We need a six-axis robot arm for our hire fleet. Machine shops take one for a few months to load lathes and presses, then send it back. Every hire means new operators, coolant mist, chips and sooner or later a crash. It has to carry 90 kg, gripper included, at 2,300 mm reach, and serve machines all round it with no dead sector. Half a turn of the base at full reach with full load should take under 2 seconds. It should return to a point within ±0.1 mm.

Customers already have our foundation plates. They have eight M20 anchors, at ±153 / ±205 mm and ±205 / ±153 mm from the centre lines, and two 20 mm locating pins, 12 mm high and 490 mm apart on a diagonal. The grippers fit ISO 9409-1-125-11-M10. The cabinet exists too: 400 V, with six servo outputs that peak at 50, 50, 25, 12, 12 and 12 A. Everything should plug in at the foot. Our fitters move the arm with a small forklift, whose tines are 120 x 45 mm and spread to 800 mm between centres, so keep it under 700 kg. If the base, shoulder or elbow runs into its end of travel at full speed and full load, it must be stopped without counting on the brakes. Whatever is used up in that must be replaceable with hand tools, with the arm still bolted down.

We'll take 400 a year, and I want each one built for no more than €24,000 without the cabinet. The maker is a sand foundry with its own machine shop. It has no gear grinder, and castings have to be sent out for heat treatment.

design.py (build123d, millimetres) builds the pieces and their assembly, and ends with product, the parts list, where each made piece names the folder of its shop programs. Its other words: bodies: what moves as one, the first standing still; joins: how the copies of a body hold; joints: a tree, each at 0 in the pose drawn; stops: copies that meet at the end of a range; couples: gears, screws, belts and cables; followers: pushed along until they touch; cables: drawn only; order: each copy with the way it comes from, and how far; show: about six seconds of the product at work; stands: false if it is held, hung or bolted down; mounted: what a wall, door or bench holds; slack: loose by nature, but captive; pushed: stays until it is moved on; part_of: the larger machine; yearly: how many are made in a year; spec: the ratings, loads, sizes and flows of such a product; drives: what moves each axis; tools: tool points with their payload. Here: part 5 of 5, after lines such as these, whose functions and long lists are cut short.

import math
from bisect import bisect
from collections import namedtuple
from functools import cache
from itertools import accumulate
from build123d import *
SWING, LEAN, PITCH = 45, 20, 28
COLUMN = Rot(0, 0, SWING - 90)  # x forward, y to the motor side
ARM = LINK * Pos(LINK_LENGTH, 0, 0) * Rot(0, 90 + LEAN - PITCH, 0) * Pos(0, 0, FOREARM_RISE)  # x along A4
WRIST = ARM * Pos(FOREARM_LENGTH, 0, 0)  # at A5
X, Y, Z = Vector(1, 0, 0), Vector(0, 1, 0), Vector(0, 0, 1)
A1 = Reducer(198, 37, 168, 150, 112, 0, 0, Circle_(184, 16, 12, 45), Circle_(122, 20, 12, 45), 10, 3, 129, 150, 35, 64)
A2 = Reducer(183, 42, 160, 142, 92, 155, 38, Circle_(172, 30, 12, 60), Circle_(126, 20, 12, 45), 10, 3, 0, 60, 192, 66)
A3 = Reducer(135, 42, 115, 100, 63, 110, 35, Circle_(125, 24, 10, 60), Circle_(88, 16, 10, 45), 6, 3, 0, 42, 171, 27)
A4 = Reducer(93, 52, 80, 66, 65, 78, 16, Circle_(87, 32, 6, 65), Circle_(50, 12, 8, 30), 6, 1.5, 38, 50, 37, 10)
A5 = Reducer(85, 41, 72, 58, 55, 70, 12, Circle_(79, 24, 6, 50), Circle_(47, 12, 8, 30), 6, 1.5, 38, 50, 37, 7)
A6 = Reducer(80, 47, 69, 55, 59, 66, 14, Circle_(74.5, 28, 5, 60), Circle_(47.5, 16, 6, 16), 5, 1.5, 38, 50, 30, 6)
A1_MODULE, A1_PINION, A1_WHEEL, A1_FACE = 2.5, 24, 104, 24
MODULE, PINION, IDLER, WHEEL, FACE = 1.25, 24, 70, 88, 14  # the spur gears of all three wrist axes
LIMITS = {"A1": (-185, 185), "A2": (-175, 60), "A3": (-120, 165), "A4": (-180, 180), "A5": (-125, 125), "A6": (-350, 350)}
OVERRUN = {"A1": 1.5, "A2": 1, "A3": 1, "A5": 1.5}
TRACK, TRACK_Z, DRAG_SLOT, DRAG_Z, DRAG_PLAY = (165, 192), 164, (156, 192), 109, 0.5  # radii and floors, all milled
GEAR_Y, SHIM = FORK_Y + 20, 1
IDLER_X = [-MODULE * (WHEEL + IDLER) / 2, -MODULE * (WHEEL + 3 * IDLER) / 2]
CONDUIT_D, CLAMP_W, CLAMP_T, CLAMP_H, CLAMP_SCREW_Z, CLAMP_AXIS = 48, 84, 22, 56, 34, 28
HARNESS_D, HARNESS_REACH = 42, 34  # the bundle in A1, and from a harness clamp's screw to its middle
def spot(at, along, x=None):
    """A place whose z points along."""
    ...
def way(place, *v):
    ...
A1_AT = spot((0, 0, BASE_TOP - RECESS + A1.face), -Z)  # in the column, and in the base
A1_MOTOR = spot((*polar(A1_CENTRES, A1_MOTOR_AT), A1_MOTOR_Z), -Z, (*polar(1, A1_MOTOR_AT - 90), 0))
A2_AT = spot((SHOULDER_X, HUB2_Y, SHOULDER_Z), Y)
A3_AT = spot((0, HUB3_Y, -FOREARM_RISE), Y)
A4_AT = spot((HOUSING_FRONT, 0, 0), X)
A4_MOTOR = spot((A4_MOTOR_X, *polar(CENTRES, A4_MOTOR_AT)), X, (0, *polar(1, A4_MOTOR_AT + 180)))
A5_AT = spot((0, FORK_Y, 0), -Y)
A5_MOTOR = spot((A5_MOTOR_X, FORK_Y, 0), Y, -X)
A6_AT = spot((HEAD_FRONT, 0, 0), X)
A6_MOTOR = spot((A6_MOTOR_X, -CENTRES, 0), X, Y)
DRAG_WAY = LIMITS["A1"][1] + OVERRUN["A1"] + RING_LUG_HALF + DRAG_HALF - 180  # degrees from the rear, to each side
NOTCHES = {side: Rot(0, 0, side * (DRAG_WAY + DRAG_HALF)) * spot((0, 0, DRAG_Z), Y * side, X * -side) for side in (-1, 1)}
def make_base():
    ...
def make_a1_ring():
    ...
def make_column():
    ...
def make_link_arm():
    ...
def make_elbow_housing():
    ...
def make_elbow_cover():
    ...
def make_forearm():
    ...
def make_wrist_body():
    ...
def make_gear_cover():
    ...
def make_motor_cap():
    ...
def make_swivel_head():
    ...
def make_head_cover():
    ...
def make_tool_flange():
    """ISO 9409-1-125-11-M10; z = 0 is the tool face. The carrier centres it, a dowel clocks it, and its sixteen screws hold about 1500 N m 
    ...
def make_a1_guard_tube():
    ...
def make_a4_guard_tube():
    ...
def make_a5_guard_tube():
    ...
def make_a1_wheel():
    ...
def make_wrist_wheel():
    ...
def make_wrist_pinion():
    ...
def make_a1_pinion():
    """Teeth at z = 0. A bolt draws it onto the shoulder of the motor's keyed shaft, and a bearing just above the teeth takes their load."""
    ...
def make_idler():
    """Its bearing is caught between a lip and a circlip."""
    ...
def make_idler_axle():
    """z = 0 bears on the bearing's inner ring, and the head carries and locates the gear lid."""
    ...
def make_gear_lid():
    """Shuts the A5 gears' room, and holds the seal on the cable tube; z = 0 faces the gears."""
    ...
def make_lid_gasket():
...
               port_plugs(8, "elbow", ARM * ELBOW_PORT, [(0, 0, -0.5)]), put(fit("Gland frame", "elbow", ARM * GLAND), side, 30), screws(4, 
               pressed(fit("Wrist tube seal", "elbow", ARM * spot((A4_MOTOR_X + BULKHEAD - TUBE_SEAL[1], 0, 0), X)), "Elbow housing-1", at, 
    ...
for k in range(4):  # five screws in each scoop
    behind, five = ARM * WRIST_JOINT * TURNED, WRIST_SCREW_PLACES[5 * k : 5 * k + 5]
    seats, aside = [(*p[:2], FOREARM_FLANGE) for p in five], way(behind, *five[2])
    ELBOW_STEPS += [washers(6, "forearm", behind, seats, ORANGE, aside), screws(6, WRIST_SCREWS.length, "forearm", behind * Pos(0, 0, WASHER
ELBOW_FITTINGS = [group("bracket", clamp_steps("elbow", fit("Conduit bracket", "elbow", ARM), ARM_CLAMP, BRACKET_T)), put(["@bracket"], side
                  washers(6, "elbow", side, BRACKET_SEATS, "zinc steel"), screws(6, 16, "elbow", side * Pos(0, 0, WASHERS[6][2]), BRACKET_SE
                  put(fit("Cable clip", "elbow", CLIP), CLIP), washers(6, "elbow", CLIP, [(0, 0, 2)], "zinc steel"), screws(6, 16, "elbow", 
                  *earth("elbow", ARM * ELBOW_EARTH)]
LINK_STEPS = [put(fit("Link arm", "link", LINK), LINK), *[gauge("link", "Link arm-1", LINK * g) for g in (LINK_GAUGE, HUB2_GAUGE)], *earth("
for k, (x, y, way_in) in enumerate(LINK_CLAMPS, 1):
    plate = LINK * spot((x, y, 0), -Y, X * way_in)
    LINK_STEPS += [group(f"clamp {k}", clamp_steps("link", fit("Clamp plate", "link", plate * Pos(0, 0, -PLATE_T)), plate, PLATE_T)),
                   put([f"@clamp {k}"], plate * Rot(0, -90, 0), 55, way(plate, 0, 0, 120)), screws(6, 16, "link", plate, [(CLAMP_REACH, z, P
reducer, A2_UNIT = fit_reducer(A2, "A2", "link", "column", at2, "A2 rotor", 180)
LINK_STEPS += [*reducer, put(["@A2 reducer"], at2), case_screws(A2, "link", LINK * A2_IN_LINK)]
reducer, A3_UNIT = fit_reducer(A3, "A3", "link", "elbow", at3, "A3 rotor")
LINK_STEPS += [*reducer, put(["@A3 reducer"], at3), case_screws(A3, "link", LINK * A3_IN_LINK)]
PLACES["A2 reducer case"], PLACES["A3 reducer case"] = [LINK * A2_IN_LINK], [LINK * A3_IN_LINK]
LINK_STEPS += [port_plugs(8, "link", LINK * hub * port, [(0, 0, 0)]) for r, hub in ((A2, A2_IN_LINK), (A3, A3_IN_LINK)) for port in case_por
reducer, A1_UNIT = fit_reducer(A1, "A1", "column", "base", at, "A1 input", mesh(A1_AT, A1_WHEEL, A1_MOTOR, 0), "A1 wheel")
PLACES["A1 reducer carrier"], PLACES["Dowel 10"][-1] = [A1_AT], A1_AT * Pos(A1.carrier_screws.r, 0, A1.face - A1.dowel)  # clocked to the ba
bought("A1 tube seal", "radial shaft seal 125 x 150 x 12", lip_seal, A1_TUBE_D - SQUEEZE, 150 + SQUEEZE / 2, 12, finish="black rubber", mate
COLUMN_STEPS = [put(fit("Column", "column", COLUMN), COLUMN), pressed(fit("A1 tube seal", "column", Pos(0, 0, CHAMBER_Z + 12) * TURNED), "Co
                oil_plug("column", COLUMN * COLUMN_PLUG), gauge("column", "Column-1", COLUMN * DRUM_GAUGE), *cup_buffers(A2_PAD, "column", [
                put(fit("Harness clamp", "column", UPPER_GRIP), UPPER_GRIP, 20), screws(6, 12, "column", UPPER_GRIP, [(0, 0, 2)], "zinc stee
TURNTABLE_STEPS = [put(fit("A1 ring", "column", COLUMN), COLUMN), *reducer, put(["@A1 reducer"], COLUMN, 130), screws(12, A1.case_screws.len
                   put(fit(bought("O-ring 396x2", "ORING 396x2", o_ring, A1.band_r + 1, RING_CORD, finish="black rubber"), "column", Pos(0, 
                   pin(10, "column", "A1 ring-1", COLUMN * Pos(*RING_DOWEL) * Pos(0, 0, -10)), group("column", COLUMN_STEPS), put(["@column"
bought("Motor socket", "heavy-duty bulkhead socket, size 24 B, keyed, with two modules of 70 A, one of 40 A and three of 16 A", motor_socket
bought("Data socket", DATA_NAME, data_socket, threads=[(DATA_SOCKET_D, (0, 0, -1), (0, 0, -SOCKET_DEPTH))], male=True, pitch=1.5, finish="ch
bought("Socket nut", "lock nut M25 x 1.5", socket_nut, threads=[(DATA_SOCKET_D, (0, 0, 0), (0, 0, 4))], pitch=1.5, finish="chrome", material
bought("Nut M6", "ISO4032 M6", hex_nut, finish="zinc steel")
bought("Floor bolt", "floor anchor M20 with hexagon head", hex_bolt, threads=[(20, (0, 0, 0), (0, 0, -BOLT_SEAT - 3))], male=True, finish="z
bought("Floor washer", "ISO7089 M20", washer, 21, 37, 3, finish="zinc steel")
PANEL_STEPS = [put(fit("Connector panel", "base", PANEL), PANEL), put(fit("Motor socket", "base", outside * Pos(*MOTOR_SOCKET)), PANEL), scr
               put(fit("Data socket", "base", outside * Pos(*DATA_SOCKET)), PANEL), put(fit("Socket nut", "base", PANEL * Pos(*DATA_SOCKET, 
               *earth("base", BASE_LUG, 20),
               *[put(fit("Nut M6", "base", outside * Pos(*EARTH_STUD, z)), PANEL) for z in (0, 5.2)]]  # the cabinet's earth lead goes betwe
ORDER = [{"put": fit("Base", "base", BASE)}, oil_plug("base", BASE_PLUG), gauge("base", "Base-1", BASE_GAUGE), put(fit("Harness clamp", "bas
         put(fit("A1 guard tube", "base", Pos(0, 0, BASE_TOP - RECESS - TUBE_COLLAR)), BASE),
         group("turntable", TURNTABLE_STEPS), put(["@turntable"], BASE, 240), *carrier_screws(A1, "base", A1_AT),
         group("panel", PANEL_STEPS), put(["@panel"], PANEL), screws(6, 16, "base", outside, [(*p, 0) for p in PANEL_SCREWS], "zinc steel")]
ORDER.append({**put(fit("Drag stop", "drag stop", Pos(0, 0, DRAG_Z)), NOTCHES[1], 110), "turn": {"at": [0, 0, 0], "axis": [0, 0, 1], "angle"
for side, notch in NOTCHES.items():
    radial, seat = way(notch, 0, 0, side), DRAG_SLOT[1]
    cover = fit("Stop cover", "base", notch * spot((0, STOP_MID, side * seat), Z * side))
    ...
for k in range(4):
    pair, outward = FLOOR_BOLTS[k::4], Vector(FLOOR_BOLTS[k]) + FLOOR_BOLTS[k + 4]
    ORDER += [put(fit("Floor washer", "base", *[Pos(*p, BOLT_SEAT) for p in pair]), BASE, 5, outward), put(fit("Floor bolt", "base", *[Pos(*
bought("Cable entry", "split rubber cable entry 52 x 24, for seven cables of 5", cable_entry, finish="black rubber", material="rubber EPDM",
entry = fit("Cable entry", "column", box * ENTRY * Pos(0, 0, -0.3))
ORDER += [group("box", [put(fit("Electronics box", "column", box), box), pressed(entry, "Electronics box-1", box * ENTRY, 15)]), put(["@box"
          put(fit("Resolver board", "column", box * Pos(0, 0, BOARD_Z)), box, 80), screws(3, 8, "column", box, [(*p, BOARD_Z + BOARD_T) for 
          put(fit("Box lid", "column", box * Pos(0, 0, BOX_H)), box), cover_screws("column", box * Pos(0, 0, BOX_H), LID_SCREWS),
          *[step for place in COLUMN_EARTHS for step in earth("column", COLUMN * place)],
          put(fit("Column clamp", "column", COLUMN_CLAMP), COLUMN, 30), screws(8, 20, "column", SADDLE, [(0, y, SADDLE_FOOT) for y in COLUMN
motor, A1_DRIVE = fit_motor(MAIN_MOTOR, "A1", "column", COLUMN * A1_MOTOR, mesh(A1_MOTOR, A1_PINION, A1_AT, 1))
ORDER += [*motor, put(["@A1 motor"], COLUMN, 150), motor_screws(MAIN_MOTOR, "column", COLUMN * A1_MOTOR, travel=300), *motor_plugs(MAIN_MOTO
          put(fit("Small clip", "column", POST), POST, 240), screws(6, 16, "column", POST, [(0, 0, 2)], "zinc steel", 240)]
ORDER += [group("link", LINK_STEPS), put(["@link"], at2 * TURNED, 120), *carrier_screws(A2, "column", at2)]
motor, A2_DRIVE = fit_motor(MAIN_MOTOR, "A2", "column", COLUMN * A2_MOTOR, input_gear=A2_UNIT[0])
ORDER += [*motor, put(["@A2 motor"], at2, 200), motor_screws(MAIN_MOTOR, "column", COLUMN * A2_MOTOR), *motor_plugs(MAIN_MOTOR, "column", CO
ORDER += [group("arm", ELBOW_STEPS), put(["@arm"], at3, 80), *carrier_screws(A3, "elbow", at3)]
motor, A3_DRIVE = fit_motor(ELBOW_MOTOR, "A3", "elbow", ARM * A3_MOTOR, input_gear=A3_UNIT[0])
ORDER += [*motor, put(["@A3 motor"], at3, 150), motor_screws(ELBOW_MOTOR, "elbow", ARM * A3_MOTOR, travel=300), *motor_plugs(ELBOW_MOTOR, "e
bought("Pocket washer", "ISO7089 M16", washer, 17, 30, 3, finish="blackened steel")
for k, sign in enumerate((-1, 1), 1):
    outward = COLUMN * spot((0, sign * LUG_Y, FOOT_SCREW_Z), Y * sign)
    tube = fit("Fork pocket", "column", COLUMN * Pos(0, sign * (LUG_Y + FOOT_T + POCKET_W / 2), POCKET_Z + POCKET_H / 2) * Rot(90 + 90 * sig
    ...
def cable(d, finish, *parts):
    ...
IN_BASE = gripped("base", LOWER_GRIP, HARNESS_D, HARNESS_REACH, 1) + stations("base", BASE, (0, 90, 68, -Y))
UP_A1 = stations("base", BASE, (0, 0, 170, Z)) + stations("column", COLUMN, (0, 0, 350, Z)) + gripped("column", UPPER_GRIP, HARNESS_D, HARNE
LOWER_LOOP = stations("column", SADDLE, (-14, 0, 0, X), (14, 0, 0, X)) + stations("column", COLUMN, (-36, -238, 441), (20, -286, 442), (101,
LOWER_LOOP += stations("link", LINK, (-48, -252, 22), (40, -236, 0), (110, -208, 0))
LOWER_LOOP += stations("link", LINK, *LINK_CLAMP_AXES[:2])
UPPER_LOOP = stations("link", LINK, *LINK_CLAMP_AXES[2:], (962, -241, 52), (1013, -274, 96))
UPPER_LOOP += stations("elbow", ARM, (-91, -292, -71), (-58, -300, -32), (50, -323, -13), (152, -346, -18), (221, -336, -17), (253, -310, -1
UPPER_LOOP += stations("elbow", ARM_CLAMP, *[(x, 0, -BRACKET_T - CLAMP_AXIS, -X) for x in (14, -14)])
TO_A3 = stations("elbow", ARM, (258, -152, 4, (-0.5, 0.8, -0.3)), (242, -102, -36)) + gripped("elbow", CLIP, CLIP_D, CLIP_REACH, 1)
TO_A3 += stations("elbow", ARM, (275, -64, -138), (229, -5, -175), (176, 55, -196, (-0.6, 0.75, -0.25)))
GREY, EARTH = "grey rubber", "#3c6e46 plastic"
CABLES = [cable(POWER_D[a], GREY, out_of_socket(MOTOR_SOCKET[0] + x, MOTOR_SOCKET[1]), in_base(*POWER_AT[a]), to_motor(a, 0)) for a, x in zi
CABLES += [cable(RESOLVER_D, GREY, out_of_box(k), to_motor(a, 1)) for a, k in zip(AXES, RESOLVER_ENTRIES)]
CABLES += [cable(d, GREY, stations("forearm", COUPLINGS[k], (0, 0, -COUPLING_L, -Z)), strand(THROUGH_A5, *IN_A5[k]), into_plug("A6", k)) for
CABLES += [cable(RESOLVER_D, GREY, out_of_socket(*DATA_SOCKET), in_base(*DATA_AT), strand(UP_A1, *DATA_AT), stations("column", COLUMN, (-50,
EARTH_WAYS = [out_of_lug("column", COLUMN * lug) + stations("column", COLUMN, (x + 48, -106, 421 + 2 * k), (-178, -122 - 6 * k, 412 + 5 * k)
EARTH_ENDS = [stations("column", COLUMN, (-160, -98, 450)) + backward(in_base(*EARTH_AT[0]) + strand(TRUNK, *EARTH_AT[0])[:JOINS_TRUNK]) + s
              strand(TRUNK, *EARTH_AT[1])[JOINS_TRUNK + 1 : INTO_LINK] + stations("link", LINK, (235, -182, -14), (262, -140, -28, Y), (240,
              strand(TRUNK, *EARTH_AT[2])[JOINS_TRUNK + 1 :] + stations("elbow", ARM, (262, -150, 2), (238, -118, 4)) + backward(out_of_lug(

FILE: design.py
CABLES += [cable(4, EARTH, start, end) for start, end in zip(EARTH_WAYS, EARTH_ENDS)]
# the sleeve over A3's pair, and the conduits, whose corrugations aren't drawn
CABLES += [cable(CONDUIT_D, "black plastic", LOWER_LOOP), cable(CONDUIT_D, "black plastic", UPPER_LOOP), cable(CLIP_D, "black rubber", TO_A3)]
CABLES += [cable(HARNESS_D, "black rubber", IN_BASE + UP_A1)]  # the braided sleeve in which the harness twists in A1, from clamp to clamp


def copies(name, shape=None):
    shape = shape or SHAPES[name]()
    return [place * shape for place in PLACES[name]]


if __name__ == "__main__":
    assembly = Compound(children=[
        *copies("Base", make_base()),  # Base
        *copies("A1 ring", make_a1_ring()),  # A1 ring
        *copies("Column", make_column()),  # Column
        *copies("Link arm", make_link_arm()),  # Link arm
        *copies("Elbow housing", make_elbow_housing()),  # Elbow housing
        *copies("Elbow cover", make_elbow_cover()),  # Elbow cover
        *copies("Forearm", make_forearm()),  # Forearm
        *copies("Wrist body", make_wrist_body()),  # Wrist body
        *copies("Gear cover", make_gear_cover()),  # Gear cover
        *copies("Motor cap", make_motor_cap()),  # Motor cap
        *copies("Swivel head", make_swivel_head()),  # Swivel head
        *copies("Head cover", make_head_cover()),  # Head cover
        *copies("Electronics box", make_electronics_box()),  # Electronics box
        *copies("Box lid", make_box_lid()),  # Box lid
        *copies("Resolver board", make_resolver_board()),  # Resolver board
        *copies("Tool flange", make_tool_flange()),  # Tool flange
        *copies("A1 wheel", make_a1_wheel()),  # A1 wheel
        *copies("A1 pinion", make_a1_pinion()),  # A1 pinion
        *copies("Wrist wheel", make_wrist_wheel()),  # Wrist wheel
        *copies("Wrist pinion", make_wrist_pinion()),  # Wrist pinion
        *copies("Idler", make_idler()),  # Idler
        *copies("A1 guard tube", make_a1_guard_tube()),  # A1 guard tube
        *copies("A4 guard tube", make_a4_guard_tube()),  # A4 guard tube
        *copies("A5 guard tube", make_a5_guard_tube()),  # A5 guard tube
        *copies("Idler axle", make_idler_axle()),  # Idler axle
        *copies("Gauge bush", make_gauge_bush()),  # Gauge bush
        *copies("Fork pocket", make_fork_pocket()),  # Fork pocket
        *copies("Pocket foot", make_pocket_foot()),  # Pocket foot
        *copies("Column clamp", make_column_clamp()),  # Column clamp
        *copies("Clamp plate", make_clamp_plate()),  # Clamp plate
        *copies("Conduit bracket", make_conduit_bracket()),  # Conduit bracket
        *copies("Connector panel", make_connector_panel()),  # Connector panel
        *copies("Gear lid", make_gear_lid()),  # Gear lid
        *copies("Lid gasket", make_lid_gasket()),  # Lid gasket
        *copies("Drag stop", make_drag_stop()),  # Drag stop
        *copies("Stop pad", make_stop_pad()),  # Stop pad
        *copies("Stop cover", make_stop_cover()),  # Stop cover
        *copies("Buffer 80", make_buffer_80()),  # Buffer 80
        *copies("Buffer 56", make_buffer_56()),  # Buffer 56
        *copies("A1 main bearing"),  # A1 main bearing
        *copies("A1 oil seal"),  # A1 oil seal
        *copies("A1 reducer carrier"),  # A1 reducer carrier
        *copies("A1 reducer case"),  # A1 reducer case
        *copies("A1 reducer input"),  # A1 reducer input
        *copies("A1 tube seal"),  # A1 tube seal
        *copies("A2 main bearing"),  # A2 main bearing
        *copies("A2 oil seal"),  # A2 oil seal
        *copies("A2 reducer carrier"),  # A2 reducer carrier
        *copies("A2 reducer case"),  # A2 reducer case
        *copies("A2 reducer input"),  # A2 reducer input
        *copies("A3 main bearing"),  # A3 main bearing
        *copies("A3 oil seal"),  # A3 oil seal
        *copies("A3 reducer carrier"),  # A3 reducer carrier
        *copies("A3 reducer case"),  # A3 reducer case
        *copies("A3 reducer input"),  # A3 reducer input
        *copies("A4 main bearing"),  # A4 main bearing
        *copies("A4 oil seal"),  # A4 oil seal
        *copies("A4 reducer carrier"),  # A4 reducer carrier
        *copies("A4 reducer case"),  # A4 reducer case
        *copies("A4 reducer input"),  # A4 reducer input
        *copies("A5 main bearing"),  # A5 main bearing
        *copies("A5 oil seal"),  # A5 oil seal
        *copies("A5 reducer carrier"),  # A5 reducer carrier
        *copies("A5 reducer case"),  # A5 reducer case
        *copies("A5 reducer input"),  # A5 reducer input
        *copies("A6 main bearing"),  # A6 main bearing
        *copies("A6 oil seal"),  # A6 oil seal
        *copies("A6 reducer carrier"),  # A6 reducer carrier
        *copies("A6 reducer case"),  # A6 reducer case
        *copies("A6 reducer input"),  # A6 reducer input
        *copies("Buffer 25"),  # Buffer 25
        *copies("Cable clip"),  # Cable clip
        *copies("Cable entry"),  # Cable entry
        *copies("Cable lug"),  # Cable lug
        *copies("Conduit clamp"),  # Conduit clamp
        *copies("Contact washer"),  # Contact washer
        *copies("Coupling clip"),  # Coupling clip
        *copies("Data socket"),  # Data socket
        *copies("Dowel 10"),  # Dowel 10
        *copies("Dowel 5"),  # Dowel 5
        *copies("Dowel 6"),  # Dowel 6
        *copies("Edge bush"),  # Edge bush
        *copies("Elbow motor brake"),  # Elbow motor brake
        *copies("Elbow motor resolver"),  # Elbow motor resolver
        *copies("Elbow motor rotor"),  # Elbow motor rotor
        *copies("Elbow motor stator"),  # Elbow motor stator
        *copies("Floor bolt"),  # Floor bolt
        *copies("Floor washer"),  # Floor washer
        *copies("Gland frame"),  # Gland frame
        *copies("Harness clamp"),  # Harness clamp
        *copies("Idler bearing inner ring"),  # Idler bearing inner ring
        *copies("Idler bearing outer ring"),  # Idler bearing outer ring
        *copies("Idler circlip"),  # Idler circlip
        *copies("Idler shim"),  # Idler shim
        *copies("Large plug"),  # Large plug
        *copies("Large signal plug"),  # Large signal plug
        *copies("Main motor brake"),  # Main motor brake
        *copies("Main motor resolver"),  # Main motor resolver
        *copies("Main motor rotor"),  # Main motor rotor
        *copies("Main motor stator"),  # Main motor stator
        *copies("Motor socket"),  # Motor socket
        *copies("Nut M6"),  # Nut M6
        *copies("O-ring 114.5x1.5"),  # O-ring 114.5x1.5
        *copies("O-ring 119x3"),  # O-ring 119x3
        *copies("O-ring 120.3x3"),  # O-ring 120.3x3
        *copies("O-ring 132x3"),  # O-ring 132x3
        *copies("O-ring 136.5x1.5"),  # O-ring 136.5x1.5
        *copies("O-ring 137x3"),  # O-ring 137x3
        *copies("O-ring 144.5x1.5"),  # O-ring 144.5x1.5
        *copies("O-ring 160.5x1.5"),  # O-ring 160.5x1.5
        *copies("O-ring 209x3"),  # O-ring 209x3
        *copies("O-ring 226x3"),  # O-ring 226x3
        *copies("O-ring 316x3"),  # O-ring 316x3
        *copies("O-ring 343x3"),  # O-ring 343x3
        *copies("O-ring 396x2"),  # O-ring 396x2
        *copies("O-ring 40.5x1.5"),  # O-ring 40.5x1.5
        *copies("O-ring 68.5x1.5"),  # O-ring 68.5x1.5
        *copies("O-ring 73.5x1.5"),  # O-ring 73.5x1.5
        *copies("O-ring 74.5x1.5"),  # O-ring 74.5x1.5
        *copies("O-ring 9x1.5"),  # O-ring 9x1.5
        *copies("Oil plug"),  # Oil plug

        *copies("Painted screw M10x60"),  # Painted screw M10x60
        *copies("Painted screw M12x60"),  # Painted screw M12x60
        *copies("Painted screw M12x90"),  # Painted screw M12x90
        *copies("Painted screw M5x60"),  # Painted screw M5x60
        *copies("Painted screw M6x16"),  # Painted screw M6x16
        *copies("Painted screw M6x30"),  # Painted screw M6x30
        *copies("Painted screw M6x50"),  # Painted screw M6x50
        *copies("Painted screw M6x65"),  # Painted screw M6x65
        *copies("Painted washer M6"),  # Painted washer M6
        *copies("Pinion bearing inner ring"),  # Pinion bearing inner ring
        *copies("Pinion bearing outer ring"),  # Pinion bearing outer ring
        *copies("Pinion circlip"),  # Pinion circlip
        *copies("Pinion washer"),  # Pinion washer
        *copies("Plated screw M3x8"),  # Plated screw M3x8
        *copies("Plated screw M4x10"),  # Plated screw M4x10
        *copies("Plated screw M4x16"),  # Plated screw M4x16
        *copies("Plated screw M6x10"),  # Plated screw M6x10
        *copies("Plated screw M6x12"),  # Plated screw M6x12
        *copies("Plated screw M6x16"),  # Plated screw M6x16
        *copies("Plated screw M6x20"),  # Plated screw M6x20
        *copies("Plated screw M8x20"),  # Plated screw M8x20
        *copies("Plated washer M6"),  # Plated washer M6
        *copies("Pocket washer"),  # Pocket washer
        *copies("Port plug M6"),  # Port plug M6
        *copies("Port plug M8"),  # Port plug M8
        *copies("Power coupling"),  # Power coupling
        *copies("Power coupling plug"),  # Power coupling plug
        *copies("Power plug"),  # Power plug
        *copies("Screw M10x45"),  # Screw M10x45
        *copies("Screw M12x35"),  # Screw M12x35
        *copies("Screw M12x45"),  # Screw M12x45
        *copies("Screw M12x80"),  # Screw M12x80
        *copies("Screw M16x40"),  # Screw M16x40
        *copies("Screw M4x16"),  # Screw M4x16
        *copies("Screw M4x20"),  # Screw M4x20
        *copies("Screw M5x12"),  # Screw M5x12
        *copies("Screw M5x16"),  # Screw M5x16
        *copies("Screw M5x20"),  # Screw M5x20
        *copies("Screw M6x16"),  # Screw M6x16
        *copies("Screw M6x20"),  # Screw M6x20
        *copies("Screw M6x40"),  # Screw M6x40
        *copies("Screw M6x50"),  # Screw M6x50
        *copies("Screw M8x20"),  # Screw M8x20
        *copies("Screw M8x25"),  # Screw M8x25
        *copies("Screw M8x30"),  # Screw M8x30
        *copies("Screw M8x35"),  # Screw M8x35
        *copies("Screw M8x50"),  # Screw M8x50
        *copies("Signal coupling"),  # Signal coupling
        *copies("Signal coupling plug"),  # Signal coupling plug
        *copies("Small clip"),  # Small clip
        *copies("Small plug"),  # Small plug
        *copies("Small signal plug"),  # Small signal plug
        *copies("Socket nut"),  # Socket nut
        *copies("Stem clip"),  # Stem clip
        *copies("Sunk screw M4x16"),  # Sunk screw M4x16
        *copies("Sunk screw M6x40"),  # Sunk screw M6x40
        *copies("Washer M10"),  # Washer M10
        *copies("Washer M6"),  # Washer M6
        *copies("Washer M8"),  # Washer M8
        *copies("Wrist motor brake"),  # Wrist motor brake
        *copies("Wrist motor resolver"),  # Wrist motor resolver
        *copies("Wrist motor rotor"),  # Wrist motor rotor
        *copies("Wrist motor stator"),  # Wrist motor stator
        *copies("Wrist tube seal"),  # Wrist tube seal
    ])


def hinge(name, on, moves, place, limits=None, sign=1):
    joint = {"name": name, "type": "hinge", "on": on, "moves": moves, "at": list(place.position), "axis": list(way(place, 0, 0, sign))}
    return {**joint, "range": limits} if limits else joint


def spur(follows, drive, ratio, between):
    return {"follows": follows, "drive": drive, "ratio": ratio, "between": between}


def geared(follows, axis, ratio, unit):
    return {"follows": follows, "drive": axis, "ratio": ratio, "between": unit, "unit": True}


def drive(axis, by, rated, peak, speed):
    return {"joint": axis, "by": by, "rated": rated, "peak": peak, "speed": speed, "brake": True}


POSE = {"A1": SWING, "A2": -90 - LEAN, "A3": 90 + LEAN - PITCH}
RANGES = {axis: [limit - POSE.get(axis, 0) for limit in limits] for axis, limits in LIMITS.items()}


def stops(axis, *pairs):
    return [{"joint": axis, "at": end + side * OVERRUN[axis], "between": pair} for end, side, pair in zip(RANGES[axis], (-1, 1), pairs)]


product = {
    "name": "Six-axis industrial robot, 90 kg, 2300 mm reach",
    "yearly": 400,
    "pieces": PIECES,
    "bodies": BODIES,
    "joins": JOINS,
    "joints": [
        hinge("A1", "base", "column", A1_AT, RANGES["A1"], -1),
        hinge("A2", "column", "link", COLUMN * A2_AT, RANGES["A2"]),
        hinge("A3", "link", "elbow", ARM * A3_AT, RANGES["A3"]),
        hinge("A4", "elbow", "forearm", ARM * A4_AT, RANGES["A4"]),
        hinge("A5", "forearm", "head", WRIST * A5_AT, RANGES["A5"], -1),
        hinge("A6", "head", "flange", WRIST * A6_AT, RANGES["A6"]),
        {**hinge("drag stop", "base", "drag stop", Pos(0, 0, DRAG_Z), [-DRAG_WAY, DRAG_WAY]), "slack": True},  # it lies loose in its slot, shut in by the ring
        hinge("A1 input", "column", "A1 input", A1_AT, sign=-1),
        hinge("A1 rotor", "column", "A1 rotor", COLUMN * A1_MOTOR, sign=-1),
        hinge("A2 rotor", "column", "A2 rotor", COLUMN * A2_AT),
        hinge("A3 rotor", "elbow", "A3 rotor", ARM * A3_AT),
        hinge("A4 input", "elbow", "A4 input", ARM * A4_AT),
        hinge("A4 rotor", "elbow", "A4 rotor", ARM * A4_MOTOR),
        hinge("A5 input", "forearm", "A5 input", WRIST * A5_AT, sign=-1),
        *[hinge(f"A5 idler {k}", "forearm", f"A5 idler {k}", WRIST * spot((x, GEAR_Y, 0), Y)) for k, x in enumerate(IDLER_X, 1)],
        hinge("A5 rotor", "forearm", "A5 rotor", WRIST * A5_MOTOR),
        hinge("A6 input", "head", "A6 input", WRIST * A6_AT),
        hinge("A6 rotor", "head", "A6 rotor", WRIST * A6_MOTOR),
    ],
    "followers": [{"joint": "drag stop", "between": ["Drag stop-1", "A1 ring-1"], "pushed": True}],
    "stops": [*stops("A2", ["Link arm-1", "Buffer 80-1"], ["Link arm-1", "Buffer 80-2"]), *stops("A3", ["Link arm-1", "Buffer 56-1"], ["Link arm-1", "Buffer 56-2"]),
              *stops("A5", ["Swivel head-1", "Buffer 25-2"], ["Swivel head-1", "Buffer 25-1"]),
              *[{"joint": "drag stop", "at": side * DRAG_WAY, "between": ["Drag stop-1", f"Stop pad-{k}"]} for k, side in enumerate(NOTCHES, 1)]],
    "couples": [
        geared("A1 input", "A1", A1.ratio, A1_UNIT), spur("A1 rotor", "A1 input", -A1_WHEEL / A1_PINION, ["A1 pinion-1", "A1 wheel-1"]),
        geared("A2 rotor", "A2", -A2.ratio, [A2_UNIT[0], "A2 reducer case-1"]), geared("A3 rotor", "A3", A3.ratio, [A3_UNIT[0], "A3 reducer case-1"]),
        geared("A4 input", "A4", -A4.ratio, A4_UNIT), spur("A4 rotor", "A4 input", -WHEEL / PINION, ["Wrist pinion-3", "Wrist wheel-3"]),
        geared("A5 input", "A5", -A5.ratio, A5_UNIT), spur("A5 idler 1", "A5 input", -WHEEL / IDLER, ["Idler-1", "Wrist wheel-2"]),
        spur("A5 idler 2", "A5 idler 1", -1, ["Idler-2", "Idler-1"]), spur("A5 rotor", "A5 idler 2", -IDLER / PINION, ["Wrist pinion-2", "Idler-2"]),
        geared("A6 input", "A6", -A6.ratio, A6_UNIT), spur("A6 rotor", "A6 input", -WHEEL / PINION, ["Wrist pinion-1", "Wrist wheel-1"]),
    ],
    # rated: the motor's torque x the ratio x 0.8 to 0.85; the stops of A1, A2 and A3 rely on their speeds, which the amplifiers limit
    "drives": [drive("A1", A1_DRIVE, 3300, 7800, 135), drive("A2", A2_DRIVE, 4550, 11000, 95), drive("A3", A3_DRIVE, 2000, 4500, 110),
               drive("A4", A4_DRIVE, 420, 1100, 230), drive("A5", A5_DRIVE, 410, 1000, 230), drive("A6", A6_DRIVE, 330, 600, 320)],
    "tools": [{"on": "Tool flange-1", "at": list(FLANGE.position), "payload_kg": 90}],
    "cables": CABLES,
    "order": ORDER,
    "show": [{"move": {"A1": 35, "A2": 55, "A3": 15, "A5": 45}, "seconds": 1.4}, {"move": {"A2": 20, "A3": 10, "A6": 90}, "seconds": 0.8},
             {"move": {"A1": -150, "A4": 90, "A5": -60, "A6": -180}, "seconds": 1.9}, {"move": {"A2": 60, "A3": 0, "A4": 0, "A5": 55, "A6": 180}, "seconds": 1.2},
             {"move": {"A1": 0, "A2": 0, "A3": 0, "A5": 0, "A6": 0}, "seconds": 1.7}],
    "stands": False,
    "mounted": ["Base-1"],
    "part_of": "robot cell",  # the floor bolts go into its foundation
    "spec": {"grams": 600000, "volts": 400, "mates": [["Tool flange-1", "PCD 125"]]},
}
